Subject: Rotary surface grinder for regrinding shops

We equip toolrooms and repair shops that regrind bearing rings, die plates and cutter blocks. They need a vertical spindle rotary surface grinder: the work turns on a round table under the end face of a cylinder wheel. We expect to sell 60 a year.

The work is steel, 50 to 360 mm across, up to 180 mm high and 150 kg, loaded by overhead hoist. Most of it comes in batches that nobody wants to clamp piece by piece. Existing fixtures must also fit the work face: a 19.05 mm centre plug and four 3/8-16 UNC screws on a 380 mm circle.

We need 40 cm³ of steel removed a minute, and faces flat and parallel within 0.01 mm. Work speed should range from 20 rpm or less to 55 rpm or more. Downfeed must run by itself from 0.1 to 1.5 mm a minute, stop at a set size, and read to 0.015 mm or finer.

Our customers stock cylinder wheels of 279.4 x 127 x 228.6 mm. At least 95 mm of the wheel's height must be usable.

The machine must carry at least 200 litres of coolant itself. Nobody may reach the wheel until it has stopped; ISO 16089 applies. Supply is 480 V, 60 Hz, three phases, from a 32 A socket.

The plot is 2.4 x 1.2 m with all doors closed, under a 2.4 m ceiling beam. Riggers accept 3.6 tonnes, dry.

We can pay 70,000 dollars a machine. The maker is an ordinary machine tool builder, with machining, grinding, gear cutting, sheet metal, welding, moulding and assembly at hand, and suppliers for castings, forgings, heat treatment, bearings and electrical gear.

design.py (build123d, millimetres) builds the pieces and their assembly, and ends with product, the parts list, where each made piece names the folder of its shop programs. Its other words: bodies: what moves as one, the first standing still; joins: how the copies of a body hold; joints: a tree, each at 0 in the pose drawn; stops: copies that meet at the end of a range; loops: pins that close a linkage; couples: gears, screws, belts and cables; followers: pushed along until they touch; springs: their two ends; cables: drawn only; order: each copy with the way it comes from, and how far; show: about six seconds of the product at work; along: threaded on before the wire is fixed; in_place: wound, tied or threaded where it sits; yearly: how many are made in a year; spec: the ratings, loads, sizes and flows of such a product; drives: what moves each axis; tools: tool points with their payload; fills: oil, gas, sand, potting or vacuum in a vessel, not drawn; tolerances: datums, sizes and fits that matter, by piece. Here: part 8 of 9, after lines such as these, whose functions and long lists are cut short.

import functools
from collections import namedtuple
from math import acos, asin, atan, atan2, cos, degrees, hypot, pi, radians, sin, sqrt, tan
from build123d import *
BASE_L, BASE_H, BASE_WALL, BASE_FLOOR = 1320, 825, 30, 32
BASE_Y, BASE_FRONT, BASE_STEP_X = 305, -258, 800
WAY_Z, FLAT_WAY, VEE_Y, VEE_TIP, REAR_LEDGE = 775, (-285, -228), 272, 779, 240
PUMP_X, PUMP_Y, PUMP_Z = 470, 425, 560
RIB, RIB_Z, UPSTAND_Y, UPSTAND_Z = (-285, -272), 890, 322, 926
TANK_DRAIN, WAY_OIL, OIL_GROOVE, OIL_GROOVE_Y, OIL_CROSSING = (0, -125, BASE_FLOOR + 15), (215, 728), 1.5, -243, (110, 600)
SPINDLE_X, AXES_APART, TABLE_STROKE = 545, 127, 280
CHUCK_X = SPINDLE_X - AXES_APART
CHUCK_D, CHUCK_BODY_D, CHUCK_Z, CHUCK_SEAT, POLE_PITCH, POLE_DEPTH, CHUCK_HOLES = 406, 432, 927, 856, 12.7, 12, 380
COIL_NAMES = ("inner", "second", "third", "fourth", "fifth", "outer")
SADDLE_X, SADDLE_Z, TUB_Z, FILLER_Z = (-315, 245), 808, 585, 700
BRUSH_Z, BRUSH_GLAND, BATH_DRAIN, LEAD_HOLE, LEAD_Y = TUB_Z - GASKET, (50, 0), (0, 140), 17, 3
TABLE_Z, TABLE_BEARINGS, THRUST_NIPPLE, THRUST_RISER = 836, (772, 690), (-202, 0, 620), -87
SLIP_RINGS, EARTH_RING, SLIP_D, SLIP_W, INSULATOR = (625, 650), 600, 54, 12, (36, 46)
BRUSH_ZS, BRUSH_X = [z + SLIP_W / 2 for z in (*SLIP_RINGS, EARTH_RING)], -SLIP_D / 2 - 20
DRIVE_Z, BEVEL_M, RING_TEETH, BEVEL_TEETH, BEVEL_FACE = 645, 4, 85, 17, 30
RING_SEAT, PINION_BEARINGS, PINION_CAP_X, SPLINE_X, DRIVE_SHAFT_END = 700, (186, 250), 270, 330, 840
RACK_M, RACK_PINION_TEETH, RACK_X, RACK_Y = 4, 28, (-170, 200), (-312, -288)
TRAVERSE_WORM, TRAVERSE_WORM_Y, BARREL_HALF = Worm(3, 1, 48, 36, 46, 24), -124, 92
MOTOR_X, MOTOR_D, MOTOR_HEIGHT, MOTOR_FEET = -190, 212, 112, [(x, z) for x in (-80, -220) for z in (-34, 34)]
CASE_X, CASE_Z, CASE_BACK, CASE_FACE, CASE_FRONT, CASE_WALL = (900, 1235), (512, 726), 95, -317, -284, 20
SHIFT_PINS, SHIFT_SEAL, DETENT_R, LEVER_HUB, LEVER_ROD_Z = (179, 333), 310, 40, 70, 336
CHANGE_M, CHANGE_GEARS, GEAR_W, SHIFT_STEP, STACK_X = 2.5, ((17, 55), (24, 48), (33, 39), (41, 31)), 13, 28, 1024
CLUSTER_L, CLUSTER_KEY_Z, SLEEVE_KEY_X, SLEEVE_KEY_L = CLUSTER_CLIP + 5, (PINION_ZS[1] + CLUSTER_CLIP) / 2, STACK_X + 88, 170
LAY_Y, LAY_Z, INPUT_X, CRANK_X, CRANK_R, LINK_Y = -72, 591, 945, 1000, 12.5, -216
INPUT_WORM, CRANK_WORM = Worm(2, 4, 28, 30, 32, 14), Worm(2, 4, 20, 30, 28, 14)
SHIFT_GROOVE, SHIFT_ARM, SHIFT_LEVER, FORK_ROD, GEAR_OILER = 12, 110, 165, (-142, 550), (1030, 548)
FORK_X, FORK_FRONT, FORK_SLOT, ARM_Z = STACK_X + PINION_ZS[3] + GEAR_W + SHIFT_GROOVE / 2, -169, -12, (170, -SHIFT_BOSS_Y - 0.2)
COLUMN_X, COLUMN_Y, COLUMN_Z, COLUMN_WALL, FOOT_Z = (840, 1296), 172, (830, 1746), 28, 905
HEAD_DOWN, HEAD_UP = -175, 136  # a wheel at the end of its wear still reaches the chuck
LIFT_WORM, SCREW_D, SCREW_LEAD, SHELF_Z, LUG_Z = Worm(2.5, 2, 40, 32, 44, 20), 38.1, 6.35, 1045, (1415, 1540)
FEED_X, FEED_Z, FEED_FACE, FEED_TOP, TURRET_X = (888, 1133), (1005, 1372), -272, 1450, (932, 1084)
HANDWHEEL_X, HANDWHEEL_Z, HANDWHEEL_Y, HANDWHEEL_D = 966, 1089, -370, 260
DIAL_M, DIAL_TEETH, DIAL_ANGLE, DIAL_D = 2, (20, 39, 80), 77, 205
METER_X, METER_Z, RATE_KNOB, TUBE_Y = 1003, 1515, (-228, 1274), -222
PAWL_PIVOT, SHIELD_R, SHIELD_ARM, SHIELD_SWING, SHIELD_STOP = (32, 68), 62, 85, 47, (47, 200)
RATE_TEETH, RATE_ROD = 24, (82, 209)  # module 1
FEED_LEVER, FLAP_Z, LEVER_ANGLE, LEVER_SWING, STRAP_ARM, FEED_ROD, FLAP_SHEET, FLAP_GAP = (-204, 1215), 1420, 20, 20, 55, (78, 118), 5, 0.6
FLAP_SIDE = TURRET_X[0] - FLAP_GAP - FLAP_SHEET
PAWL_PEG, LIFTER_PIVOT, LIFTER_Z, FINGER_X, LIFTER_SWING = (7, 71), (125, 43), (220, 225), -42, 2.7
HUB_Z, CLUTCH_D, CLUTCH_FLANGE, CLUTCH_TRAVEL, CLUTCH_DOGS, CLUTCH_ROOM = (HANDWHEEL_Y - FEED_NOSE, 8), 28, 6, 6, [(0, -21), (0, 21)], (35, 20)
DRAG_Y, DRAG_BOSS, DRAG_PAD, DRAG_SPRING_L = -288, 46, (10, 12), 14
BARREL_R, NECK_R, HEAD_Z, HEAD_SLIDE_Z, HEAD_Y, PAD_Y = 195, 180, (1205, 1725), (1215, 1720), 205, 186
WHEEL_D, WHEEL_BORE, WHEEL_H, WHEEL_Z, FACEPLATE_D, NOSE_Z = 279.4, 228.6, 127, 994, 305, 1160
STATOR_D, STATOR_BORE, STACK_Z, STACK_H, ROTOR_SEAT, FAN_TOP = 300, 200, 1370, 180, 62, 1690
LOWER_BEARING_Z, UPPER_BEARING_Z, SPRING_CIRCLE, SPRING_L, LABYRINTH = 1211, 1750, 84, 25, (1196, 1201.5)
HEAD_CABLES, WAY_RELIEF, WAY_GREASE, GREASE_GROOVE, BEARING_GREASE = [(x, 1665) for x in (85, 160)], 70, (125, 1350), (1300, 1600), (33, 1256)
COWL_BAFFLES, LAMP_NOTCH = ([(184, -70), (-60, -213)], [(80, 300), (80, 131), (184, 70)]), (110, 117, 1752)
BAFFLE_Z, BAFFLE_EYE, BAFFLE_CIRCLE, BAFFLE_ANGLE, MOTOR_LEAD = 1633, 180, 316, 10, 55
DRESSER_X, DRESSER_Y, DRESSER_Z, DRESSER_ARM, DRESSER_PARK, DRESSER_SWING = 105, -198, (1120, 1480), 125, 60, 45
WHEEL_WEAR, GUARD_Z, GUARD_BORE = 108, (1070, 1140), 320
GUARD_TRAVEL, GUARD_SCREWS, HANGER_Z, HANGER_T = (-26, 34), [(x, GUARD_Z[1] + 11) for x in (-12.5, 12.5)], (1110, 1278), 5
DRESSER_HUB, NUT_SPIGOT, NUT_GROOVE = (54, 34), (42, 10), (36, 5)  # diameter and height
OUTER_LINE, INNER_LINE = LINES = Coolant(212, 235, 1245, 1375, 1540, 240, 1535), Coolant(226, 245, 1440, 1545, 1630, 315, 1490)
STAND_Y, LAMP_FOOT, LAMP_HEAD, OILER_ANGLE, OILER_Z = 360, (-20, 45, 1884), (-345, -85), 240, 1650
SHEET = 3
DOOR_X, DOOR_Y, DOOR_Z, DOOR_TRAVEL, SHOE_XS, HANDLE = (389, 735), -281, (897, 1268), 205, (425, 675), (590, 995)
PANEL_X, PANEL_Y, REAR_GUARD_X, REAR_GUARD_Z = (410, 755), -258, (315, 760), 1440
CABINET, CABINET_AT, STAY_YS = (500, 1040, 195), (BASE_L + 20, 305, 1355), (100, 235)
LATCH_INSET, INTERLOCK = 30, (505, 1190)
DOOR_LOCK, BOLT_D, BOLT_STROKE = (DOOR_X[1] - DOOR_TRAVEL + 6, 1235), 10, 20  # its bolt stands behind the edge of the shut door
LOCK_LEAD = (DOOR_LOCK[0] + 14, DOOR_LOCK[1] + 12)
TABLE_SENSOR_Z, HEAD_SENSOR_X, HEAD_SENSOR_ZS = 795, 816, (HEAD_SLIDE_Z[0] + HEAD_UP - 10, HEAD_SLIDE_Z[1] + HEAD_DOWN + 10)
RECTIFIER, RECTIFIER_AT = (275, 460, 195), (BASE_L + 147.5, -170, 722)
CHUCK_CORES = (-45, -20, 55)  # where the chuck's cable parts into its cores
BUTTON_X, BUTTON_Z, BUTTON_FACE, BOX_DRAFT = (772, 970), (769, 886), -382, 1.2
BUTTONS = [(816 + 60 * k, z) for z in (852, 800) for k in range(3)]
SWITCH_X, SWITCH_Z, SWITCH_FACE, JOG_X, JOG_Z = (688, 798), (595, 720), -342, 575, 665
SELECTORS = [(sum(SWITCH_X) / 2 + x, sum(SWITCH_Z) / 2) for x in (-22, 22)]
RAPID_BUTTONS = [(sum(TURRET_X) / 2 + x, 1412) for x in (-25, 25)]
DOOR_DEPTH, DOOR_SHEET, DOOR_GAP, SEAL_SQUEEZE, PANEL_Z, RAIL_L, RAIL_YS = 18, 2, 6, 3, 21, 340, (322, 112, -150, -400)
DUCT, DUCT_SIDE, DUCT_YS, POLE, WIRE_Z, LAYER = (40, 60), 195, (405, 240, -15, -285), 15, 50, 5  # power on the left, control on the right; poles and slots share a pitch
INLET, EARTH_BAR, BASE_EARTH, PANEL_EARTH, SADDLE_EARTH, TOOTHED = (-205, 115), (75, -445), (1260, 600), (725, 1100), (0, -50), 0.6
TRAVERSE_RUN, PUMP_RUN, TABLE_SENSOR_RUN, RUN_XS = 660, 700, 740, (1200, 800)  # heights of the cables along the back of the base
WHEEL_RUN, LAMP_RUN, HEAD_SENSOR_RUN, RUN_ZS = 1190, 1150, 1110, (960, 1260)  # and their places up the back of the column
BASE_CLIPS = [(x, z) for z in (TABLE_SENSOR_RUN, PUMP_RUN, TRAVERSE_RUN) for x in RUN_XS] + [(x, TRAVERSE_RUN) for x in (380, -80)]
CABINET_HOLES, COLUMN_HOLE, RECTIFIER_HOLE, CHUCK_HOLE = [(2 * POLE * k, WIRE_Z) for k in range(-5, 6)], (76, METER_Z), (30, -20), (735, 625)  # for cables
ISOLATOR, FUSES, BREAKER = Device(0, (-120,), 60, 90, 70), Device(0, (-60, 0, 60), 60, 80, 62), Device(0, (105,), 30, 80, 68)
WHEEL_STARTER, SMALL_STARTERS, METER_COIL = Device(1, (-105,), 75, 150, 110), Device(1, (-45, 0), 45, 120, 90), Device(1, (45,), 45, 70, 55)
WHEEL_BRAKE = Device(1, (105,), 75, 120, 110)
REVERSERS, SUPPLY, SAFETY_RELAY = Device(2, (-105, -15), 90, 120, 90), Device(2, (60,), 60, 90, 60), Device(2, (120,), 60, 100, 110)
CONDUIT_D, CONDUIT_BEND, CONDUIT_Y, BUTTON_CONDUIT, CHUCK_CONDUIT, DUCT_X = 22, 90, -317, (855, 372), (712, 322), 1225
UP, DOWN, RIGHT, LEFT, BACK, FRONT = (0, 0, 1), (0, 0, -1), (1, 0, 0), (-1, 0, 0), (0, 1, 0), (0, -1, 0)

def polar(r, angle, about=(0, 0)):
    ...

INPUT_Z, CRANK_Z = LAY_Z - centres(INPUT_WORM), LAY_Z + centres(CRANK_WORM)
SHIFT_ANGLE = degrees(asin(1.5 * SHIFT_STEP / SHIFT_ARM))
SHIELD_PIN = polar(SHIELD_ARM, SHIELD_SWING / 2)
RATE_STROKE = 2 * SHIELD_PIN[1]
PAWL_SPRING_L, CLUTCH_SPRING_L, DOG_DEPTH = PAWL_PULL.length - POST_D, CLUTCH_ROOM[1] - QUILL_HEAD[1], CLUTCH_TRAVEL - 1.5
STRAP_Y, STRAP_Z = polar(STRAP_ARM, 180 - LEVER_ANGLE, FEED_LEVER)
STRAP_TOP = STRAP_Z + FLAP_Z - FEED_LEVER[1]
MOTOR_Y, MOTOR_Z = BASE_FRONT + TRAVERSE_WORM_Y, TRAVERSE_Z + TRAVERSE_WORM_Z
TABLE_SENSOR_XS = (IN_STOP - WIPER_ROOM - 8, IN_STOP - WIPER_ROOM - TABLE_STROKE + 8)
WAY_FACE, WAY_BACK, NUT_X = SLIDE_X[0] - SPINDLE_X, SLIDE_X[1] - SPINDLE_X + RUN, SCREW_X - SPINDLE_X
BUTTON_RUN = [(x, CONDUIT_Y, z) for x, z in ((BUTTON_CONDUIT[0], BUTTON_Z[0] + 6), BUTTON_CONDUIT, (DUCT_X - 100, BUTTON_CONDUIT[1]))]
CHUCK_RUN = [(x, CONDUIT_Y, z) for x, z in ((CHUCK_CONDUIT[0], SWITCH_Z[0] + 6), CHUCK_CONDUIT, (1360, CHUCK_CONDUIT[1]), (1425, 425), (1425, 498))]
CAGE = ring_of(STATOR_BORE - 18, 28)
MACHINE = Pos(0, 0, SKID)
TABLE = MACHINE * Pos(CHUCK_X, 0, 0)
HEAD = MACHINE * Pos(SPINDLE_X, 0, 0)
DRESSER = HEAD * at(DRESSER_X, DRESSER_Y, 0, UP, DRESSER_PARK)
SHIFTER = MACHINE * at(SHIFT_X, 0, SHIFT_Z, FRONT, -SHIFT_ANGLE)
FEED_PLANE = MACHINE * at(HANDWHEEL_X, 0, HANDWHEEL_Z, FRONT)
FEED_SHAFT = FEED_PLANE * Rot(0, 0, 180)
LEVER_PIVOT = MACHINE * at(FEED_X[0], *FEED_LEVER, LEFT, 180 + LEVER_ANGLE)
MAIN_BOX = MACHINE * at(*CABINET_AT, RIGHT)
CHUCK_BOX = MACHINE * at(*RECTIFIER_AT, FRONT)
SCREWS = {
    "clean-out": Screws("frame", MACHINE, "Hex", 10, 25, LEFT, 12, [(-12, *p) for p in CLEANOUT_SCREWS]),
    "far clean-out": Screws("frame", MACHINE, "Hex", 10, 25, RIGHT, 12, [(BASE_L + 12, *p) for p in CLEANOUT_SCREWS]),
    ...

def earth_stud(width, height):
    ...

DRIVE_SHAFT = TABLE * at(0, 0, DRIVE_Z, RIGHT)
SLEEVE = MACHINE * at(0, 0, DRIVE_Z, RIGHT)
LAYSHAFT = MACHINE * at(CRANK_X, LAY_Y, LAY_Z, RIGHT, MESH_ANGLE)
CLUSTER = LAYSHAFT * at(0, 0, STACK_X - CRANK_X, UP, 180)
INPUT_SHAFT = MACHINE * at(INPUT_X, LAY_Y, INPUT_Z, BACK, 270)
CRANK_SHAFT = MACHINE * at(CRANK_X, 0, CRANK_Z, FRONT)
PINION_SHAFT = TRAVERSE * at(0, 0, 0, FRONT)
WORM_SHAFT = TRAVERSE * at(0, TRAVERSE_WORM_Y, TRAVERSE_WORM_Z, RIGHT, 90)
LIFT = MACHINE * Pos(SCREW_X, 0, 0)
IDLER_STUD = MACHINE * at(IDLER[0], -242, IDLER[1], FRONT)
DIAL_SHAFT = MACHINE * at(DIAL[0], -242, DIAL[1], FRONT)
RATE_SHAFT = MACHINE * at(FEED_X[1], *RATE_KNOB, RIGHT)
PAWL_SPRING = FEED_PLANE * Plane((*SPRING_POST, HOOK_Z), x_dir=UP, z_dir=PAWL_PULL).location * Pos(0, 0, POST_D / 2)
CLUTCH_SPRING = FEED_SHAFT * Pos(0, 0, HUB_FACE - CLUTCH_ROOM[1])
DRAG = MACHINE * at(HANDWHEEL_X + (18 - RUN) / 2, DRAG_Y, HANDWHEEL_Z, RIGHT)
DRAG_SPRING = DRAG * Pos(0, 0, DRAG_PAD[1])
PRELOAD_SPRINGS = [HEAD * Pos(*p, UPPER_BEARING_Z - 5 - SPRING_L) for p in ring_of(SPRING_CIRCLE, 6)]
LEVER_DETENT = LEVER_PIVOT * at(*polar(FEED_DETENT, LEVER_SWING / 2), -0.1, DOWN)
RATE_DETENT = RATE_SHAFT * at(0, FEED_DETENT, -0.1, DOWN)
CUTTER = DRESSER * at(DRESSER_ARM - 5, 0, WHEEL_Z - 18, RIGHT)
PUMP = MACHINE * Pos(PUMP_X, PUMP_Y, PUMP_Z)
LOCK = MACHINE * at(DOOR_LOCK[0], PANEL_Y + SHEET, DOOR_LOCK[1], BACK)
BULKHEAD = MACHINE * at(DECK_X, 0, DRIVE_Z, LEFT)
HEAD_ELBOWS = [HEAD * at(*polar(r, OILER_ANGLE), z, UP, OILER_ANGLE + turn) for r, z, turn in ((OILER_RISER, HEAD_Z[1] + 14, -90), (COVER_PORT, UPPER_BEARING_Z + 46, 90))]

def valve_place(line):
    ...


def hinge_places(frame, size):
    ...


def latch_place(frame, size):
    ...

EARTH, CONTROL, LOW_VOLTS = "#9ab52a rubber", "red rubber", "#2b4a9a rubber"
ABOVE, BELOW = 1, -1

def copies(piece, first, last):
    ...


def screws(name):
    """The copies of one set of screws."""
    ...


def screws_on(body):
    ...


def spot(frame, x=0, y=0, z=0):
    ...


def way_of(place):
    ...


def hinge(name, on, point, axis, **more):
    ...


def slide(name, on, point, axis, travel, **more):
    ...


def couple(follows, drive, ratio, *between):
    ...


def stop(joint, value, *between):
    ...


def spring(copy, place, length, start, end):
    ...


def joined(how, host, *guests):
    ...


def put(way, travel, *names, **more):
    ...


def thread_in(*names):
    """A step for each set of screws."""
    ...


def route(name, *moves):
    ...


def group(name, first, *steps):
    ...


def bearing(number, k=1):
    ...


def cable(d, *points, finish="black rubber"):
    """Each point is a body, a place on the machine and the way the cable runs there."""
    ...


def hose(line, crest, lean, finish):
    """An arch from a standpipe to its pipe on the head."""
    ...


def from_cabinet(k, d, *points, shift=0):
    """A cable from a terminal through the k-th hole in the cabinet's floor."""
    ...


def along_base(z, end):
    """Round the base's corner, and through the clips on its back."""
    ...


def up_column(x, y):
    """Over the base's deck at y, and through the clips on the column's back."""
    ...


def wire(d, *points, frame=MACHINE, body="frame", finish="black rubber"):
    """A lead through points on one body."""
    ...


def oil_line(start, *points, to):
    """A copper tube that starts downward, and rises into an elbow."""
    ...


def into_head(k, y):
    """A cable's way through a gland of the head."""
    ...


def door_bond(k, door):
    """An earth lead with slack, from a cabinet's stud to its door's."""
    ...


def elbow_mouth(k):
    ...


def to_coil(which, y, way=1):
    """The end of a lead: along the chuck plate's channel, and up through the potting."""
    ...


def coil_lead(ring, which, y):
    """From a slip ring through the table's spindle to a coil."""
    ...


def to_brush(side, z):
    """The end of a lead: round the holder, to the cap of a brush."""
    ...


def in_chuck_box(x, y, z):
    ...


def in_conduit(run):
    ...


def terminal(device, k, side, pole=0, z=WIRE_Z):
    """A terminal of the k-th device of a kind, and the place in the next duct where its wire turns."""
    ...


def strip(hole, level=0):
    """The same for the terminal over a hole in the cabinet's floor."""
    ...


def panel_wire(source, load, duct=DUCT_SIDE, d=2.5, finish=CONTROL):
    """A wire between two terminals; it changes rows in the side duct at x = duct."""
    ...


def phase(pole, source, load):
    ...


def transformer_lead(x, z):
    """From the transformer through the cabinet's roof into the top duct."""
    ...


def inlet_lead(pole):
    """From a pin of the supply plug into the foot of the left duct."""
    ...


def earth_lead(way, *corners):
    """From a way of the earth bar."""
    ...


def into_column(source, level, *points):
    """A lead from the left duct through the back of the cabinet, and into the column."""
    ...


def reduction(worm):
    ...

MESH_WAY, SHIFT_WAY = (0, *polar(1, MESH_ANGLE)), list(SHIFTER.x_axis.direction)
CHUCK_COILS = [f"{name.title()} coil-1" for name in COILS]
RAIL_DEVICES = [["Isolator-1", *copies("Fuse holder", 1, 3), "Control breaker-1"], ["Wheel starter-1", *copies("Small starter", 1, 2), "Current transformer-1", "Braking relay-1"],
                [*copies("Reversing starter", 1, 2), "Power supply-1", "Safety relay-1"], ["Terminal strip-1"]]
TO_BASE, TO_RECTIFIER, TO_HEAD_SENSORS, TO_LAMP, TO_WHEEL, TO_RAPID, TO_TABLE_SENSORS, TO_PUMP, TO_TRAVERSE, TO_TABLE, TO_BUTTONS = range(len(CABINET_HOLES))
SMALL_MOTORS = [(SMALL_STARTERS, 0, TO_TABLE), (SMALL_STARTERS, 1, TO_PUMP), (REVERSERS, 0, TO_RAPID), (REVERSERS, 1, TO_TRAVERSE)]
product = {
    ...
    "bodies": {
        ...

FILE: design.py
        "head": ["Head-1", "Front keeper-1", "Rear keeper-1", "Gib-1", *copies("Nut M8", 1, 3), "Lift nut-1", "Cowl-1", "Lamp-1", "Bulb-1", "Grease cup-1",
                 "Stator-1", "Stator winding-1", "Fan baffle-1", "Lower cap-1", "Top cap-1", "Bearing cover-1", *copies("Preload spring", 1, 6),
                 "Outer ring 7314-1", "Guard hanger-1", "Guard hanger-2", "Pin 5x26-6", "Pipe post-1", "Pipe post-2",
                 "Clamp screw-1", "Clamp screw-2", "Outer nozzle-1", "Inner nozzle-1", "Spout-1", "Valve-1", "Valve-2", "Outer nipple-1", "Inner nipple-1",
                 "Head wiper-1", "Way apron-1", "Ball oiler-1", "Ball oiler-2", "Grommet-2", *copies("Grease nipple", 1, 3), "Oil elbow-5", "Oil elbow-6", "Gland-17", "Gland-18", "Hose tail-3", "Hose tail-4", *screws_on("head")],
        "wheel guard": ["Wheel guard-1", "Guard lug-1", "Guard lug-2", *screws_on("wheel guard")],
        "preload": ["Preload ring-1", "Outer ring 7211-1"],
        "spindle": ["Spindle-1", "Slinger-1", "Core plug-2", "Inner ring 7314-1", "Inner ring 7211-1", "Locknut KM14-1", "Fan locknut-1", "Locknut KM11-1", "Rotor-1",
                    *copies("Rotor bar", 1, 28), "Cage ring-1", "Cage ring-2", "Key 18x220-1", "Fan-1", "Faceplate-1", "Wheel ring-1", "Wheel-1",
                    *screws_on("spindle")],
        "dresser": ["Dresser hub-1", "Keeper screw-1", "Dresser lever-1", "Lever knob-2"],
        "dresser shaft": ["Dresser shaft-1", "Dresser O-ring-1", "Dresser arm-1", "Pin 5x26-5", "Shoulder screw 8x10-1"],
        "dresser nut": ["Dresser nut-1"],
        "cutter": ["Star cutter-1"],
        "pump rotor": ["Pump rotor-1"],
        "outer valve": ["Valve lever-1"],
        "inner valve": ["Valve lever-2"],
        "cabinet door": ["Cabinet door-1", "Hinge socket-1", "Hinge socket-2", "Isolator handle-1", "Button nut-11", "Latch-1", "Button nut-12", "Cabinet seal-1", "Earth stud-2", "Toothed washer-2", "Nut M5-6"],
        "rectifier door": ["Rectifier door-1", "Hinge socket-3", "Hinge socket-4", "Latch-2", "Button nut-13", "Rectifier seal-1", "Earth stud-4", "Toothed washer-4", "Nut M5-8"],
        "cabinet latch": ["Latch cam-1"],
        "rectifier latch": ["Latch cam-2"],
    },
    "joins": [
        *[["Base-1", skid, "rests"] for skid in copies("Skid", 1, 2)],
        ["Centre disc-1", "Chuck body-1", "rests"],  # in the centre hole; the magnet holds it during work
        *joined("weld", "Brace-1", "Brace pad-1", "Brace foot-1"),
        *joined("weld", "Wheel guard-1", "Guard lug-1", "Guard lug-2"),
        *joined("weld", "Cabinet-1", "Hinge pin-1", "Hinge pin-2", "Latch keeper-1", *copies("Weld boss", 1, 4)),
        *joined("weld", "Cabinet door-1", "Hinge socket-1", "Hinge socket-2"),
        *joined("weld", "Rectifier cabinet-1", "Hinge pin-3", "Hinge pin-4", "Latch keeper-2"),
        *joined("weld", "Rectifier door-1", "Hinge socket-3", "Hinge socket-4"),
        *[join for ring in copies("Cage ring", 1, 2) for join in joined("solder", ring, *copies("Rotor bar", 1, len(CAGE)))],  # silver brazed by torch
        *joined("glue", "Chuck body-1", "Pole filler-1", *CHUCK_COILS, "Coil potting-1"),  # cast in with epoxy
        *joined("glue", "Stator-1", "Stator winding-1"),  # wedged and varnished
        *joined("glue", "Wheel ring-1", "Wheel-1"),  # with wheel cement
        *joined("glue", "Base-1", "Link tube-1"),  # bedded in sealant, which keeps the coolant on the deck out of the gearbox
        *joined("glue", "Column-1", "Grease pipe-1"),  # with retaining compound
        *joined("press", "Base-1", "Bush 30-1", "Dowel-1", "Dowel-2", "Dowel-5", "Dowel-6"),
        *joined("press", "Wiper housing-1", "Wiper seal-1"),
        *joined("press", "Front panel-1", "Clinch stud-1", "Clinch stud-2"),
        *joined("press", "Door-1", "Clinch stud-3", "Clinch stud-4"),
        *joined("snap", "Drive shaft-1", "Circlip 25-1", "Circlip 30-1"),
        *joined("snap", "Traverse shaft-1", "Circlip 25-2", "Circlip 30-2"),
        *joined("press", "Saddle-1", "Housing washer 51130-1", "Outer ring 6012-1", "Outer ring 6012-2", "Outer ring 6206-1", "Outer ring 6206-2"),
        *joined("press", "Table-1", "Shaft washer 51130-1"),
        *joined("press", "Table spindle-1", "Inner ring 6012-1", "Inner ring 6012-2", "Earth ring-1"),
        *joined("glue", "Ring insulator-1", "Table spindle-1", "Slip ring-1", "Slip ring-2"),  # with epoxy
        *joined("press", "Brush holder-1", *copies("Brush", 1, 3)),
        *joined("press", "Drive shaft-1", "Bevel pinion-1", "Inner ring 6206-1", "Inner ring 6206-2"),
        *joined("press", "Pinion cap-1", "Shaft seal-1"),
        *joined("press", "Worm housing-1", "Bush 30-2", "Traverse seal-1", "Outer ring 6204-1", "Outer ring 6204-2"),
        *joined("press", "Traverse shaft-1", "Rack pinion-1", "Traverse wheel-1"),
        *joined("press", "Traverse worm-1", "Inner ring 6204-1", "Inner ring 6204-2", "Coupling-1"),
        *joined("press", "Tube socket-1", "Shaft tube-1", "Worm seal-1"),
        *joined("press", "Input cap-1", "Worm seal-2"),
        *[[f"{motor} motor shaft-1", hub, "press"] for motor, hub in (("Traverse", "Coupling-1"), ("Table", "Jaw hub-1"), ("Rapid", "Coupling-2"))],
        *joined("press", "Gear case-1", "Outer ring 6008-1", "Outer ring 6204-3", "Outer ring 6004-1", "Outer ring 6004-2", "Bush 16-1", "Bush 16-2",
                "Sleeve seal-1", "Dowel-3", "Dowel-4"),
        *joined("press", "Case end-1", "Outer ring 6008-2", "Outer ring 6204-4", "Fork rod-1", "Sleeve seal-2"),
        *joined("press", "Output sleeve-1", "First gear-1", "Second gear-1", "Third gear-1", "Fourth gear-1", "Inner ring 6008-1", "Inner ring 6008-2"),
        *joined("press", "Layshaft-1", "Input wheel-1", "Key 6x160-1", "Inner ring 6204-3", "Inner ring 6204-4"),
        *joined("press", "Cluster gear-1", "Second pinion-1", "Double pinion-1"),
        *joined("snap", "Cluster gear-1", "Circlip 35-1"),
        *joined("press", "Input worm-1", "Inner ring 6004-1", "Inner ring 6004-2", "Jaw hub-2"),
        *joined("press", "Pin 5x26-1", "Feed crank-1", "Crank wheel-1"),
        *joined("press", "Pin 5x26-2", "Shift shaft-1", "Shift arm-1"),
        *joined("press", "Pin 5x26-3", "Shift shaft-1", "Speed lever-1"),
        *joined("press", "Speed lever-1", "Lever rod-1"),
        *joined("press", "Feed lever-1", "Feed rod-1"),
        *joined("press", "Dial shaft-1", "Pin 5x26-4"),
        *joined("press", "Pawl arm-1", "Link pin-1", "Spring post-1"),
        *joined("press", "Feed pawl-1", "Pawl peg-1"),
        *joined("press", "Pawl lifter-1", "Bush 8-1"),
        *joined("press", "Clutch sleeve-1", "Pin 6x10-1", "Pin 6x10-2"),
        *joined("press", "Pin 5x28-1", "Lever shaft-1", "Feed lever-1"),
        *joined("press", "Pin 5x28-2", "Feed worm-1", "Clutch sleeve-1"),
        *joined("press", "Lever shaft-1", "Pin 6x32-1"),
        *joined("press", "Pin 4x20-1", "Rate shaft-1", "Rate pinion-1"),
        *joined("press", "Rate knob-1", "Rate shaft-1"),
        *joined("press", "Pin 5x26-5", "Dresser shaft-1", "Dresser arm-1"),
        *joined("press", "Pin 8x30-1", "Drive shaft-1", "Spline shaft-1"),
        *joined("press", "Shift arm-1", "Pin 10x30-1"),
        *joined("press", "Rate shield-1", "Pin 8x16-1"),
        *joined("press", "Feed link-1", "Bush 10-1", "Bush 10-2"),
        *joined("press", "Column-1", "Housing washer 51205-1", "Bush 25-1", "Outer ring 6204-5", "Outer ring 6204-6", "Pin 8x30-2", "Dowel-7", "Dowel-8"),
        *joined("press", "Screw cap-1", "Bush 25-2"),
        *joined("press", "Feed worm-1", "Inner ring 6204-5", "Inner ring 6204-6", "Coupling-2", "Ratchet wheel-1", "Dial pinion-1"),
        *joined("press", "Feed box-1", "Handwheel quill-1", "Idler stud-1", "Core plug-1", *copies("Pin 4x20", 2, 5)),
        *joined("press", "Head-1", "Stator-1", "Outer ring 7314-1", "Pin 5x26-6", "Ball oiler-1", "Ball oiler-2", "Grommet-2"),
        *joined("press", "Spindle-1", "Slinger-1", "Core plug-2", "Inner ring 7314-1", "Inner ring 7211-1"),
        *[[f"Earth stud-{k}", f"{sheet}-1", "press"] for k, sheet in enumerate(("Cabinet", "Cabinet door", "Rectifier cabinet", "Rectifier door", "Front panel", "Brush cover"), 1)],
        *[[f"{name} seal-1", f"{name} door-1", "glue"] for name in ("Cabinet", "Rectifier")],
        *joined("press", "Cabinet-1", "Grommet-1"),
        *joined("glue", "Mounting plate-1", *copies("Cross duct", 1, 4), *copies("Side duct", 1, 2)),
        *joined("press", "Button conduit-1", "Conduit grommet-1"),
        *joined("press", "Chuck conduit-1", "Conduit grommet-2", "Conduit grommet-3"),
        *[join for k, row in enumerate(RAIL_DEVICES, 1) for join in joined("snap", f"Long rail-{k}", *row)],
        *joined("snap", "Short rail-1", "Chuck rectifier-1", "Current relay-1"),
        *[[f"End clamp-{k}", f"Long rail-{(k + 1) // 2}" if k < 7 else "Short rail-1", "clamp"] for k in range(1, 11)],
        ["Conduit clip-1", "Button conduit-1", "clamp"], ["Conduit clip-2", "Chuck conduit-1", "clamp"],
    ],
    "joints": [
        slide("head", "frame", spot(HEAD, WAY_FACE, 0, 1470), UP, [HEAD_DOWN, HEAD_UP], after={"table": -TABLE_STROKE}),
        hinge("spindle", "head", spot(HEAD, z=LOWER_BEARING_Z), UP),
        slide("preload", "head", spot(HEAD, z=UPPER_BEARING_Z), UP, [-3, 0]),
        slide("table", "frame", spot(TABLE, z=WAY_Z), RIGHT, [-TABLE_STROKE, 0]),
        hinge("chuck", "table", spot(TABLE, z=TABLE_BEARINGS[0]), UP),
        hinge("drive shaft", "table", spot(DRIVE_SHAFT, z=PINION_BEARINGS[0]), RIGHT),
        hinge("sleeve", "frame", spot(SLEEVE, z=STACK_X), RIGHT),
        hinge("spline wiper", "frame", spot(BULKHEAD), RIGHT),
        hinge("layshaft", "frame", spot(LAYSHAFT), RIGHT),
        slide("fork", "frame", spot(MACHINE, FORK_X, *FORK_ROD), RIGHT, [0, 3 * SHIFT_STEP]),
        slide("cluster", "layshaft", spot(MACHINE, FORK_X, LAY_Y, LAY_Z), RIGHT, [0, 3 * SHIFT_STEP]),
        hinge("input worm", "frame", spot(INPUT_SHAFT), BACK),
        hinge("speed lever", "frame", spot(SHIFTER, z=300), FRONT, range=[0, 2 * SHIFT_ANGLE], holds_by=["Plunger ball-1", "Gear case-1"]),
        slide("detent", "speed lever", spot(SHIFTER, 0, DETENT_R, 6.25 - CASE_FACE), FRONT, [0, 1.5]),
        hinge("feed crank", "frame", spot(CRANK_SHAFT, z=165), BACK),
        hinge("feed link", "feed crank", spot(MACHINE, CRANK_X + CRANK_R, LINK_Y - 4, CRANK_Z), BACK),
        hinge("pawl arm", "frame", spot(FEED_SHAFT, z=210), BACK),
        hinge("rack pinion", "frame", spot(PINION_SHAFT, z=60), BACK),
        hinge("traverse worm", "frame", spot(WORM_SHAFT), RIGHT),
        hinge("lift screw", "frame", spot(LIFT, z=SHELF_Z), UP),
        hinge("feed worm", "frame", spot(FEED_SHAFT), BACK),
        slide("handwheel", "frame", spot(FEED_SHAFT, z=-HANDWHEEL_Y), FRONT, {"slide": [0, CLUTCH_TRAVEL]}, type="turn-slide"),
        slide("drag", "frame", spot(DRAG), RIGHT, [0, 1]),
        hinge("idler", "frame", spot(IDLER_STUD), BACK),
        hinge("dial", "frame", spot(DIAL_SHAFT), BACK),
        hinge("pawl", "pawl arm", spot(FEED_PLANE, *PAWL_PIVOT, 196), FRONT, range=[0, 6]),
        hinge("rate knob", "frame", spot(RATE_SHAFT, z=-30), LEFT, range=[0, 360 * RATE_STROKE / (pi * RATE_TEETH)], holds_by=["Plunger ball-3", "Rate knob-1"]),
        slide("rate detent", "frame", spot(RATE_DETENT, z=2.05), LEFT, [0, 1.5]),
        slide("rate rod", "frame", spot(FEED_PLANE, RATE_ROD[0], 130, RATE_ROD[1]), UP, [-RATE_STROKE, 0]),
        hinge("shield", "frame", spot(FEED_PLANE, z=186), BACK, range=[0, SHIELD_SWING]),
        hinge("feed lever", "frame", spot(LEVER_PIVOT), LEFT, range=[0, LEVER_SWING], holds_by=["Plunger ball-2", "Feed lever-1"]),
        slide("lever detent", "frame", spot(LEVER_DETENT, z=2.05), RIGHT, [0, 1.5]),
        hinge("lifter", "frame", spot(FEED_PLANE, *LIFTER_PIVOT, LIFTER_Z[0]), BACK, range=[0, LIFTER_SWING]),
        hinge("strap", "feed lever", spot(LEVER_PIVOT, STRAP_ARM, 0, 11), LEFT),
        hinge("flap", "frame", spot(MACHINE, TURRET_X[0], FEED_LEVER[0], FLAP_Z), LEFT),
        slide("wheel guard", "head", spot(HEAD, 0, -PAD_Y, GUARD_Z[1]), UP, list(GUARD_TRAVEL), holds_by=[screws("guard lug")[0], "Guard hanger-1"]),
        hinge("dresser", "head", spot(DRESSER, z=DRESSER_Z[1]), UP, range=[0, DRESSER_SWING], holds_by=["Dresser O-ring-1", "Head-1"]),
        slide("dresser shaft", "dresser", spot(DRESSER, z=DRESSER_Z[1]), UP, [0, WHEEL_WEAR]),
        hinge("dresser nut", "dresser", spot(DRESSER, z=DRESSER_Z[1] + DRESSER_HUB[1]), UP),
        hinge("cutter", "dresser shaft", spot(CUTTER, z=5), way_of(CUTTER)),  # the wheel spins it
        slide("door", "frame", spot(MACHINE, SHOE_XS[0], DOOR_Y, RIB_Z), RIGHT, [-DOOR_TRAVEL, 0]),
        slide("door bolt", "frame", spot(LOCK), FRONT, [0, BOLT_STROKE], after={"door": -DOOR_TRAVEL}),
        hinge("pump rotor", "frame", spot(PUMP), UP),
        *[hinge(name, "head", spot(valve_place(line)), (*polar(1, line.stem), 0), range=travel, holds_by=[f"Valve lever-{k}", f"Valve-{k}"])
          for k, name, line, travel in ((1, "outer valve", OUTER_LINE, [0, 90]), (2, "inner valve", INNER_LINE, [-90, 0]))],
        *[joint for k, name, box in ((1, "cabinet", (MAIN_BOX, CABINET)), (2, "rectifier", (CHUCK_BOX, RECTIFIER))) for joint in (
            hinge(f"{name} door", "frame", spot(hinge_places(*box)[0]), UP, range=[0, 180], holds_by="hand", after={f"{name} latch": 90}),
            hinge(f"{name} latch", f"{name} door", spot(latch_place(*box)), way_of(box[0]), range=[0, 90], holds_by=[f"Latch cam-{k}", f"Latch-{k}"]))],
    ],
    "stops": [
        stop("head", HEAD_DOWN, "Head-1", "Column-1"), stop("head", HEAD_UP, "Head-1", "Column-1"),
        stop("table", -TABLE_STROKE, "Saddle-1", "Base-1"), stop("table", 0, "Saddle-1", "Base-1"),
        stop("door", -DOOR_TRAVEL, "Door shoe-1", screws("door stops")[0]), stop("door", 0, "Door shoe-2", screws("door stops")[1]),
        stop("dresser", 0, "Dresser hub-1", "Pin 5x26-6"), stop("dresser", DRESSER_SWING, "Dresser hub-1", "Pin 5x26-6"),
        *[stop("dresser shaft", end, "Dresser shaft-1", "Dresser lever-1") for end in (0, WHEEL_WEAR)],
        *[stop("wheel guard", end, screws("guard lug")[0], "Guard hanger-1") for end in GUARD_TRAVEL],
        *[stop("door bolt", end, "Door bolt-1", "Door lock-1") for end in (0, BOLT_STROKE)],
        stop("fork", 0, "Cluster gear-1", "Layshaft-1"), stop("fork", 3 * SHIFT_STEP, "Cluster gear-1", "Layshaft spacer-1"),
        stop("cluster", 0, "Cluster gear-1", "Layshaft-1"), stop("cluster", 3 * SHIFT_STEP, "Cluster gear-1", "Layshaft spacer-1"),
        stop("feed lever", 0, "Feed lever-1", "Pin 4x20-4"), stop("feed lever", LEVER_SWING, "Feed lever-1", "Pin 4x20-5"),
        stop("shield", 0, "Rate shield-1", "Pin 8x30-2"), stop("shield", SHIELD_SWING, "Rate shield-1", "Pin 8x30-2"),
        stop("handwheel.slide", 0, "Handwheel-1", "Feed box-1"), stop("handwheel.slide", CLUTCH_TRAVEL, "Handwheel-1", "Clutch sleeve-1"),
    ],
    "loops": [
        {"between": ["feed link", "pawl arm"], "at": spot(MACHINE, CRANK_X, LINK_Y - 4, HANDWHEEL_Z), "axis": BACK},
        {"between": ["strap", "flap"], "at": spot(MACHINE, FLAP_SIDE - SHEET / 2, STRAP_Y, STRAP_TOP), "axis": LEFT},
        {"between": ["fork", "speed lever"], "type": "slot", "at": spot(SHIFTER, 0, -SHIFT_ARM, ARM_Z[0] - 7), "axis": FRONT, "along": UP},
        {"between": ["fork", "cluster"], "type": "slot", "at": spot(MACHINE, FORK_X, LAY_Y, LAY_Z), "axis": RIGHT, "along": BACK},
        {"between": ["rate rod", "shield"], "type": "slot", "at": spot(FEED_PLANE, *SHIELD_PIN, 202), "axis": FRONT, "along": RIGHT},
    ],
    "couples": [
        couple("drive shaft", "chuck", -RING_TEETH / BEVEL_TEETH, "Bevel pinion-1", "Ring gear-1"),
        couple("sleeve", "drive shaft", 1, "Output sleeve-1", "Spline shaft-1"),
        couple("spline wiper", "drive shaft", 1, "Spline wiper-1", "Spline shaft-1"),
        couple("layshaft", "sleeve", -CHANGE_GEARS[0][1] / CHANGE_GEARS[0][0], "Cluster gear-1", "First gear-1"),
        couple("input worm", "layshaft", -reduction(INPUT_WORM), "Input worm-1", "Input wheel-1"),
        couple("feed crank", "layshaft", 1 / reduction(CRANK_WORM), "Crank wheel-1", "Layshaft-1"),
        couple("rack pinion", "table", 360 / (pi * RACK_M * RACK_PINION_TEETH), "Rack pinion-1", "Rack-1"),
        couple("traverse worm", "rack pinion", reduction(TRAVERSE_WORM), "Traverse worm-1", "Traverse wheel-1"),
        couple("lift screw", "head", -360 / SCREW_LEAD, "Lift screw-1", "Lift nut-1"),
        couple("feed worm", "lift screw", -reduction(LIFT_WORM), "Feed worm-1", "Lift wheel-1"),
        couple("idler", "feed worm", -DIAL_TEETH[0] / DIAL_TEETH[1], "Dial idler-1", "Dial pinion-1"),
        couple("dial", "idler", -DIAL_TEETH[1] / DIAL_TEETH[2], "Dial gear-1", "Dial idler-1"),
        couple("dresser nut", "dresser shaft", -360 / 1.5, "Dresser nut-1", "Dresser shaft-1"),
        couple("rate rod", "rate knob", -RATE_TEETH * pi / 360, "Rate rod-1", "Rate pinion-1"),
    ],
    "followers": [{"joint": "lifter", "between": ["Pawl lifter-1", "Pin 6x32-1", "Pin 5x26-4"], "toward": -1},
                  {"joint": "pawl", "between": ["Feed pawl-1", "Rate shield-1", "Ratchet wheel-1", "Pawl lifter-1"], "toward": 1},
                  {"joint": "lever detent", "between": ["Plunger ball-2", "Feed lever-1"], "toward": -1},
                  {"joint": "rate detent", "between": ["Plunger ball-3", "Rate knob-1"], "toward": -1},
                  {"joint": "detent", "between": ["Plunger ball-1", "Gear case-1"], "toward": -1},
                  {"joint": "drag", "between": ["Drag pad-1", "Feed worm-1"], "toward": -1},
                  {"joint": "preload", "between": ["Outer ring 7211-1", "Inner ring 7211-1"], "toward": 1}],
    "springs": [*[spring(f"Preload spring-{k}", place, SPRING_L, "head", "preload") for k, place in enumerate(PRELOAD_SPRINGS, 1)],
                spring("Pawl spring-1", PAWL_SPRING, PAWL_SPRING_L, "pawl arm", "pawl"),
                spring("Clutch spring-1", CLUTCH_SPRING, CLUTCH_SPRING_L, "handwheel", "frame"),
                spring("Drag spring-1", DRAG_SPRING, DRAG_SPRING_L, "drag", "frame")],
    "drives": [
        {"joint": "spindle", "by": ["Stator-1", "Rotor-1"], "rated": 89, "peak": 200, "speed": 7200, "brake": False},
        # 4.6 N m, less 0.4 for the drag, through a 20:1 worm (0.6) and a self-locking screw (0.25)
        {"joint": "head", "by": ["Rapid motor-1", "Rapid motor shaft-1"], "rated": 12400, "peak": 26000, "speed": 6, "brake": True},
        # 6.1 N m through a 48:1 worm (0.45) and a pinion of 56 mm radius
        {"joint": "table", "by": ["Traverse motor-1", "Traverse motor shaft-1"], "rated": 2300, "peak": 4600, "speed": 105, "brake": True},
        # 4.2 N m through 7:1, 55:17 and 5:1 (0.74), in the slowest of the four speeds
        {"joint": "chuck", "by": ["Table motor-1", "Table motor shaft-1"], "rated": 350, "peak": 700, "speed": 90, "brake": False},
        {"joint": "pump rotor", "by": ["Pump-1", "Pump rotor-1"], "rated": 1.05, "peak": 2.2, "speed": 10350, "brake": False},
        {"joint": "door bolt", "by": ["Door lock-1", "Door bolt-1"], "rated": 5, "peak": 10, "speed": 200, "brake": True},  # its magnet holds it at either end
    ],
    "tools": [{"on": "Chuck body-1", "at": spot(TABLE, z=CHUCK_Z), "payload_kg": 200},  # a steel block that fills the chuck and the work height
              {"on": "Wheel-1", "at": spot(HEAD, -AXES_APART, 0, WHEEL_Z), "payload_kg": 0}],
    # Supply: 480 V, three phases, 60 Hz, 25 A, from the plug under the cabinet to the isolator and three sets of fuses:
    # 25 A aM for the wheel, 10 A aM for the four small motors, 2 A aM for the transformer.
    # Motors: wheel (starter, 20 A; a current transformer feeds the ammeter), table (starter, 1.6 A), pump (starter, 0.6 A),
    # rapid travel (reversing starter, 1.5 A), traverse and its brake (reversing starter, 1.7 A); each has a four-core cable with its earth.
    # Control: 110 V, 4 A from the transformer on the cabinet, through the breaker to the lamp (0.55 A), the chuck rectifier (2.3 A) and the safety relay,
    # whose contacts feed the buttons and the starters' coils. 24 V DC, 0.7 A feeds that relay, the mushroom stop, and the door's interlock and lock.
    # Guarding: the wheel starts only with the table in and the door shut and bolted. Any stop brakes it by direct current in 5 s;
    # the braking relay's standstill contact then draws the bolt and frees the traverse. The open door stops the table motor while the table is in.
    # Chuck: 110 V DC, 1.4 A from the rectifier, through its conduit to the selectors, then to brushes, slip rings and coils; the current relay guards it.
    "cables": [
        hose(OUTER_LINE, 1818, 22, "#7c3426 rubber"),
        hose(INNER_LINE, 1878, 45, "#3d3836 rubber"),
        # Motors, buttons and lamp
        from_cabinet(TO_TABLE, 11, ("frame", (1270, 440, INPUT_Z + 110), LEFT), ("frame", (INPUT_X + 62, 418, INPUT_Z + 100), LEFT)),

        from_cabinet(TO_RAPID, 11, ("frame", (1320, 335, 760), LEFT), ("frame", (1150, 325, 870), (-1, -0.2, 1)), ("frame", (HANDWHEEL_X + 100, 285, HANDWHEEL_Z - 62), UP)),
        from_cabinet(TO_BUTTONS, 12, ("frame", (1340, 440, 430), (-1, 0, -1)), *[("frame", (DUCT_X, y, BUTTON_CONDUIT[1]), FRONT) for y in (BASE_Y + 30, CONDUIT_Y)]),
        from_cabinet(TO_WHEEL, 12, *up_column(WHEEL_RUN, 168), ("frame", (1020, 300, 1720), (-1, 0.4, 0.7)), ("head", (740, 370, 1760), (-1, -0.2, -0.3)), *into_head(0, 140),
                     ("head", (*polar(137, MOTOR_LEAD, (SPINDLE_X, 0)), 1648), (0, -0.2, -1)), ("head", (*polar(128, MOTOR_LEAD, (SPINDLE_X, 0)), STACK_Z + STACK_H + 54), DOWN)),
        from_cabinet(TO_PUMP, 11, *along_base(PUMP_RUN, RUN_XS[1] - 15), ("frame", (PUMP_X + 125, PUMP_Y, PUMP_Z + 170), LEFT)),
        from_cabinet(TO_TRAVERSE, 11, *along_base(TRAVERSE_RUN, -95), ("frame", (-185, BASE_Y + 9, 490), DOWN), *[("frame", (-190, y, 425), FRONT) for y in (240, -200)],
                     ("frame", (MOTOR_X - 100, MOTOR_Y + 55, MOTOR_Z - 91), (0, -0.5, 0.87))),
        from_cabinet(TO_LAMP, 8, *up_column(LAMP_RUN, 180), ("frame", (1010, 275, 1690), (-1, 0.4, 0.7)), ("head", (790, 335, 1735), (-1, -0.2, -0.3)), *into_head(1, 146),
                     ("head", (SPINDLE_X + HEAD_CABLES[1][0], 135, HEAD_Z[1]), UP), ("head", (SPINDLE_X + LAMP_NOTCH[0], *LAMP_NOTCH[1:]), (-0.6, -1, 0)),
                     ("head", (SPINDLE_X + 60, 65, 1820), (-1, -0.4, 0.4)), ("head", (SPINDLE_X + LAMP_FOOT[0], LAMP_FOOT[1], LAMP_FOOT[2] - 18), UP)),
        # 110 V to the rectifier, and a pair to the current relay's contact, which drops the table's starter if the magnet fails
        *[from_cabinet(TO_RECTIFIER, 6, ("frame", (1440 + side, 80, 705), (0.3, -1, 0)),
                       *[("frame", in_chuck_box(RECTIFIER_HOLE[0] + side, RECTIFIER_HOLE[1], z), FRONT) for z in (-40, 8)], ("frame", in_chuck_box(*end), UP), shift=side)
          for side, end in ((-3, (15, 45, 45)), (3, (73, 67.5, 45)))],
        # End sensors of head and table, in the coil circuits of their reversing starters; the door's interlock and its lock
        *[from_cabinet(TO_HEAD_SENSORS, 5, *up_column(HEAD_SENSOR_RUN + side, 191 - side), ("frame", (HEAD_SENSOR_X + 45, HEAD_Y + 90, z), LEFT),
                       ("frame", (HEAD_SENSOR_X, HEAD_Y + 52, z), FRONT), shift=side) for side, z in zip((-3, 3), HEAD_SENSOR_ZS)],
        *[from_cabinet(TO_TABLE_SENSORS, 5, *along_base(TABLE_SENSOR_RUN - side, RUN_XS[1] - 15), ("frame", (x + 95, UPSTAND_Y + 12, TABLE_SENSOR_RUN - 10), LEFT),
                       ("frame", (x + 12, UPSTAND_Y + 52, TABLE_SENSOR_Z - 25), (-0.5, 0, 1)), ("frame", (x, UPSTAND_Y + 30, TABLE_SENSOR_Z), FRONT), shift=side)
          for side, x in zip((-3, 3), TABLE_SENSOR_XS)],
        wire(4, *[(x, PANEL_Y - 4, z) for x, z in ((INTERLOCK[0] + 18, INTERLOCK[1]), (700, INTERLOCK[1]), (745, 1150), (748, 950))],
             (770, -280, 905), *[(BUTTON_X[0] + 27.5, y - BASE_Y, BUTTON_Z[1] - 20) for y in (15, 0, -15)], (BUTTONS[1][0], BUTTON_FACE + 37, BUTTONS[1][1])),
        wire(4, *[(LOCK_LEAD[0] + x, PANEL_Y + y, LOCK_LEAD[1]) for x, y in ((0, SHEET), (0, -0.5), (6, -4), (20, -4))], *[(x, PANEL_Y - 4, z) for x, z in ((720, LOCK_LEAD[1]), (750, 1200), (753, 950))],
             (774, -277, 909), *[(BUTTON_X[0] + 25, y - BASE_Y, BUTTON_Z[1] - 16.5) for y in (15, 0, -15)], (BUTTONS[0][0], BUTTON_FACE + 37, BUTTONS[0][1])),
        # In the cabinet: the three phases
        *[phase(pole, *ends) for pole in (-1, 0, 1) for ends in (
            (inlet_lead(pole), terminal(ISOLATOR, 0, BELOW, pole)),
            *[(terminal(ISOLATOR, 0, ABOVE, pole), terminal(FUSES, k, ABOVE, pole)) for k in range(3)],
            (terminal(FUSES, 0, BELOW, pole), terminal(WHEEL_STARTER, 0, ABOVE, pole)),
            (terminal(WHEEL_STARTER, 0, BELOW, pole), terminal(METER_COIL, 0, BELOW, -1) if pole == 1 else strip(TO_WHEEL, pole)),
            *[(terminal(FUSES, 1, BELOW, pole), terminal(starter, k, ABOVE, pole)) for starter, k, _ in SMALL_MOTORS],
            *[(terminal(starter, k, BELOW, pole), strip(hole, pole)) for starter, k, hole in SMALL_MOTORS])],
        phase(1, terminal(METER_COIL, 0, BELOW, 1), strip(TO_WHEEL, 1)),
        *[phase(pole, terminal(FUSES, 2, BELOW, pole), transformer_lead(pole, -1)) for pole in (-1, 1)],
        *[phase(pole, terminal(source, 0, BELOW, pole), terminal(WHEEL_BRAKE, 0, side, pole)) for pole in (-1, 1) for source, side in ((FUSES, ABOVE), (WHEEL_STARTER, BELOW))],
        # The control circuit, its return, and the 24 V
        panel_wire(transformer_lead(1, 1), terminal(BREAKER, 0, ABOVE)),
        *[panel_wire(terminal(BREAKER, 0, BELOW), load) for load in (terminal(SUPPLY, 0, ABOVE, 1), terminal(SAFETY_RELAY, 0, ABOVE), strip(TO_LAMP, 1), strip(TO_RECTIFIER, 1))],
        panel_wire(terminal(SAFETY_RELAY, 0, BELOW), strip(TO_BUTTONS, 1)),
        *[panel_wire(source, terminal(starter, k, side, z=WIRE_Z + 18)) for starter, k, _ in [(WHEEL_STARTER, 0, TO_WHEEL), *SMALL_MOTORS]
          for source, side in ((strip(TO_BUTTONS), BELOW), (strip(TO_BASE), ABOVE))],
        *[panel_wire(terminal(REVERSERS, k, BELOW, 2 * end), strip(hole, end)) for k, hole in enumerate((TO_HEAD_SENSORS, TO_TABLE_SENSORS)) for end in (-1, 1)],
        panel_wire(terminal(SMALL_STARTERS, 0, BELOW, 1, WIRE_Z + 18), strip(TO_RECTIFIER, -1)),
        *[panel_wire(load, strip(TO_BASE)) for load in (transformer_lead(-1, 1), terminal(SUPPLY, 0, ABOVE, -1), strip(TO_LAMP), strip(TO_RECTIFIER))],
        *[panel_wire(terminal(SUPPLY, 0, BELOW, pole), terminal(SAFETY_RELAY, 0, BELOW, pole), finish=LOW_VOLTS) for pole in (-1, 1)],
        *[panel_wire(terminal(SAFETY_RELAY, 0, ABOVE, pole), strip(TO_BUTTONS, -1), finish=LOW_VOLTS) for pole in (-1, 1)],
        *[panel_wire(terminal(WHEEL_BRAKE, 0, BELOW, 2 * pole), terminal(SAFETY_RELAY, 0, ABOVE, pole, WIRE_Z + 18), finish=LOW_VOLTS) for pole in (-1, 1)],
        # Earth: from the plug to the bar, and on to the base, both cabinets, their doors and the front panel
        earth_lead(-3, (INLET[0], -468, PANEL_Z + 5), (INLET[0], -468, INLET[1] - POLE), (INLET[0], 28 - CABINET[1] / 2, INLET[1] - POLE)),
        earth_lead(-2, *[(CABINET_HOLES[TO_BASE][0], y, z) for y, z in ((-480, PANEL_Z + 5), (-480, WIRE_Z), (BASE_EARTH[1] - CABINET_AT[2], WIRE_Z))],
                   *[(x, BASE_EARTH[1] - CABINET_AT[2], z) for x, z in ((12, 10), (3, BASE_EARTH[0] + 5 - CABINET_AT[0]))]),
        earth_lead(3, *[(earth_stud(*CABINET[:2])[0] - x, earth_stud(*CABINET[:2])[1], SHEET + 2.5) for x in (45, 5)]),
        wire(4, (0, 45, 30), (0, 10, 30), *[(earth_stud(*RECTIFIER[:2])[0] - x, earth_stud(*RECTIFIER[:2])[1], SHEET + z) for x, z in ((45, 8), (5, 2.5))], frame=CHUCK_BOX, finish=EARTH),
        door_bond(0, "cabinet door"), door_bond(2, "rectifier door"),
        wire(3, (PANEL_EARTH[0], PANEL_Y - 2.5, PANEL_EARTH[1] - 5), (740, PANEL_Y - 4, 950), (766, -283, 905),
             *[(BUTTON_X[0] + 24, y - BASE_Y, BUTTON_Z[1] - 20) for y in (15, 0, -15)], tuple(Vector(SCREWS["button box"].points[0]) + Vector(-7, -3, 0)), finish=EARTH),
        # Ammeter and rapid buttons
        into_column(terminal(METER_COIL, 0, ABOVE), 3, (METER_X, -80, METER_Z), (METER_X, 36 - COLUMN_Y, METER_Z)),
        into_column(strip(TO_BUTTONS), -3, *[(sum(TURRET_X) / 2, y, RAPID_BUTTONS[0][1]) for y in (-90, -135, -180)]),
        *[wire(4, (sum(TURRET_X) / 2, -180, z), (x, -215, z), (x, FEED_FACE + 44, z)) for x, z in RAPID_BUTTONS],
        # Front buttons and switches
        wire(10, *in_conduit(BUTTON_RUN), (DUCT_X, CONDUIT_Y, BUTTON_CONDUIT[1])),
        *[wire(4, BUTTON_RUN[0], (BUTTON_CONDUIT[0], CONDUIT_Y, BUTTON_Z[0] + 18), (x, CONDUIT_Y - 12, z), (x, BUTTON_FACE + 37, z)) for x, z in BUTTONS],
        wire(10, *in_conduit(CHUCK_RUN), in_chuck_box(-45, -180, 147), in_chuck_box(*CHUCK_CORES)),
        wire(4, CHUCK_CORES, (-45, 20, 45), (-45, 45, 45), frame=CHUCK_BOX),
        wire(4, (10, 175, 35), (10, 195, 35), (65, 190, 35), (65, 152.5, 35), frame=CHUCK_BOX),  # the rectifier's plus passes through the relay's coil
        wire(4, (57, 67.5, 45), (57, 40, 55), (30, 5, 70), CHUCK_CORES, frame=CHUCK_BOX),
        *[wire(4, CHUCK_RUN[0], (CHUCK_CONDUIT[0], CONDUIT_Y, SWITCH_Z[0] + 20), (x, SWITCH_FACE + 55, z - 15), (x, SWITCH_FACE + 37, z)) for x, z in SELECTORS],
        wire(7, (SELECTORS[1][0], SWITCH_FACE + 37, SELECTORS[1][1]), *[(CHUCK_HOLE[0], BASE_FRONT - 30, SWITCH_Z[0] + z) for z in (15, -10, -50)], (665, BASE_FRONT - 20, 450), (JOG_X, BASE_FRONT - 22, 570), (JOG_X, BASE_FRONT - 22, JOG_Z - 40)),
        # Chuck: a loop of three cores that trails over the return tray, the leads of the brushes, and the earth of saddle and chuck
        cable(10, ("frame", (SELECTORS[0][0], SWITCH_FACE + 37, SELECTORS[0][1]), BACK), *[("frame", (CHUCK_HOLE[0], BASE_FRONT + y, CHUCK_HOLE[1]), BACK) for y in (-16, 60)],
              ("frame", (690, 20, 548), (-0.4, 1, -0.15)), ("frame", (580, 160, 508), (-1, 0, -0.25)), ("table", (CHUCK_X + BRUSH_GLAND[0] + 8, 70, 482), FRONT),
              *[("table", (CHUCK_X + BRUSH_GLAND[0], 0, TUB_Z + z), UP) for z in (-36, 10)]),
        *[wire(3, (*BRUSH_GLAND, TUB_Z + 10), (45, side * 25, z), (0, side * 55, z), *to_brush(side, z), frame=TABLE, body="table") for side, z in zip((-1, 1), BRUSH_ZS)],
        wire(3, (*BRUSH_GLAND, TUB_Z + 10), (42, -32, TUB_Z + 12), *[(SADDLE_EARTH[0] + x, SADDLE_EARTH[1], BRUSH_Z + z) for x, z in ((20, 5), (5, 2.5))], frame=TABLE, body="table", finish=EARTH),
        wire(3, *[(SADDLE_EARTH[0] - x, SADDLE_EARTH[1], BRUSH_Z + z) for x, z in ((5, 2.5), (25, 8))], *to_brush(-1, BRUSH_ZS[2]), frame=TABLE, body="table", finish=EARTH),
        # The coils lie in series between the slip rings, each wound against its neighbours, so that the cores are north and south by turns
        coil_lead(SLIP_RINGS[0], "inner", -LEAD_Y),
        *[cable(2, *[(body, place, list(-Vector(way))) for body, place, way in to_coil(inner, LEAD_Y, -1)[::-1]], *to_coil(outer, -LEAD_Y), finish="red rubber")
          for inner, outer in zip(COIL_NAMES, COIL_NAMES[1:])],
        coil_lead(SLIP_RINGS[1], "outer", LEAD_Y),
        # Oil from the lubricator to the vee way, and through the rear wall and across the trough to the flat way
        oil_line((-95, 345, 715), ((-50, 325, 675), RIGHT), ((WAY_OIL[0] - 35, BASE_Y + 8, 675), RIGHT), to=0),
        oil_line((-145, 345, 715), ((-145, 325, 600), DOWN), ((-95, BASE_Y + 8, 550), RIGHT), ((OIL_CROSSING[0] - 32, BASE_Y + 8, 550), RIGHT), to=1),
        oil_line(elbow_mouth(2), ((OIL_CROSSING[0], 215, 525), FRONT), ((OIL_CROSSING[0], -165, 525), FRONT), ((150, BASE_FRONT + BASE_WALL + 8, 600), (0.6, 0, 0.8)), to=3),
        # Grease from the head's cup to the upper bearing
        {"d": 4, "finish": "copper", "through": [["head", spot(place, 0, -18, 8), (*polar(-1, OILER_ANGLE), 0)] for place in HEAD_ELBOWS]},
    ],
    "order": [
        {"put": ["Skid-1", "Skid-2"]},
        put(UP, 100, "Base-1"),
        put(UP, 420, "Return tray-1"), *thread_in("tray foot", "tray head"),
        put(BACK, 20, "Drain plug-2", "Drain plug-3", "Sight glass-2", "Toothed washer-7", *copies("Cable clip", 1, len(BASE_CLIPS))), *thread_in("base clips", "base earth"),
        put(LEFT, 30, "Cleanout gasket-1", "Drain plug-1"), put(LEFT, 30, "Cleanout cover-1"), *thread_in("clean-out"),
        put(RIGHT, 30, "Cleanout gasket-2"), put(RIGHT, 30, "Cleanout cover-2"), *thread_in("far clean-out"),
        put(UP, 340, "Pump-1", "Pump rotor-1"), *thread_in("pump"),
        put(FRONT, 60, "Bush 30-1", "Dowel-1", "Dowel-2", "Dowel-5", "Dowel-6", "Taper plug M10-1"), put(BACK, 15, "Oil elbow-1", "Oil elbow-2", "Gland-16"),
        *[route(name, (0, y, 0), (0, 0, 300)) for name, y in (("Oil elbow-3", -100), ("Oil elbow-4", 30), ("Gland-15", 30))],
        put(LEFT, 30, "Spline wiper-1"), put(LEFT, 30, "Wiper housing-1"), put(LEFT, 30, "Wiper seal-1"), *thread_in("wiper housing"),
        # Gearbox
        group("sleeve", "Output sleeve-1", put(MESH_WAY, 10, "Sleeve key-1"), *[put(RIGHT, 240, f"{n} gear-1") for n in ("First", "Second", "Fourth", "Third")],
              put(RIGHT, 60, "Sleeve spacer-1"), put(LEFT, 25, *bearing("6008", 1)), put(RIGHT, 25, *bearing("6008", 2))),
        group("cluster", "Cluster gear-1", put(list(CLUSTER.x_axis.direction), 10, "Cluster key-1"),
              *[put(RIGHT, CLUSTER_L, name) for name in ("Second pinion-1", "Double pinion-1", "Circlip 35-1")]),
        group("gears", "Layshaft-1", put(MESH_WAY, 10, "Key 6x160-1", "Key 6x22-2"), put(RIGHT, 240, "@cluster"), put(RIGHT, 70, "Layshaft spacer-1"),
              put(LEFT, 60, "Input wheel-1"), put(LEFT, 30, "Wheel spacer-1"), put(LEFT, 20, *bearing("6204", 3)), put(RIGHT, 20, *bearing("6204", 4)), put(MESH_WAY, 80, "@sleeve"),
              put(FRONT, 60, "Shift fork-1"), put(RIGHT, 140, "Fork rod-1"), put(RIGHT, 30, "Case end-1")),
        group("shifter", "Shift shaft-1", put(BACK, 30, "Shift arm-1"), put(SHIFT_WAY, 35, "Pin 5x26-2"), put(FRONT, 40, "O-ring-2")),
        group("input worm", "Input worm-1", put(BACK, 190, *bearing("6004", 2))),
        group("input cap", "Input cap-1", put(FRONT, 15, "Worm seal-2")),
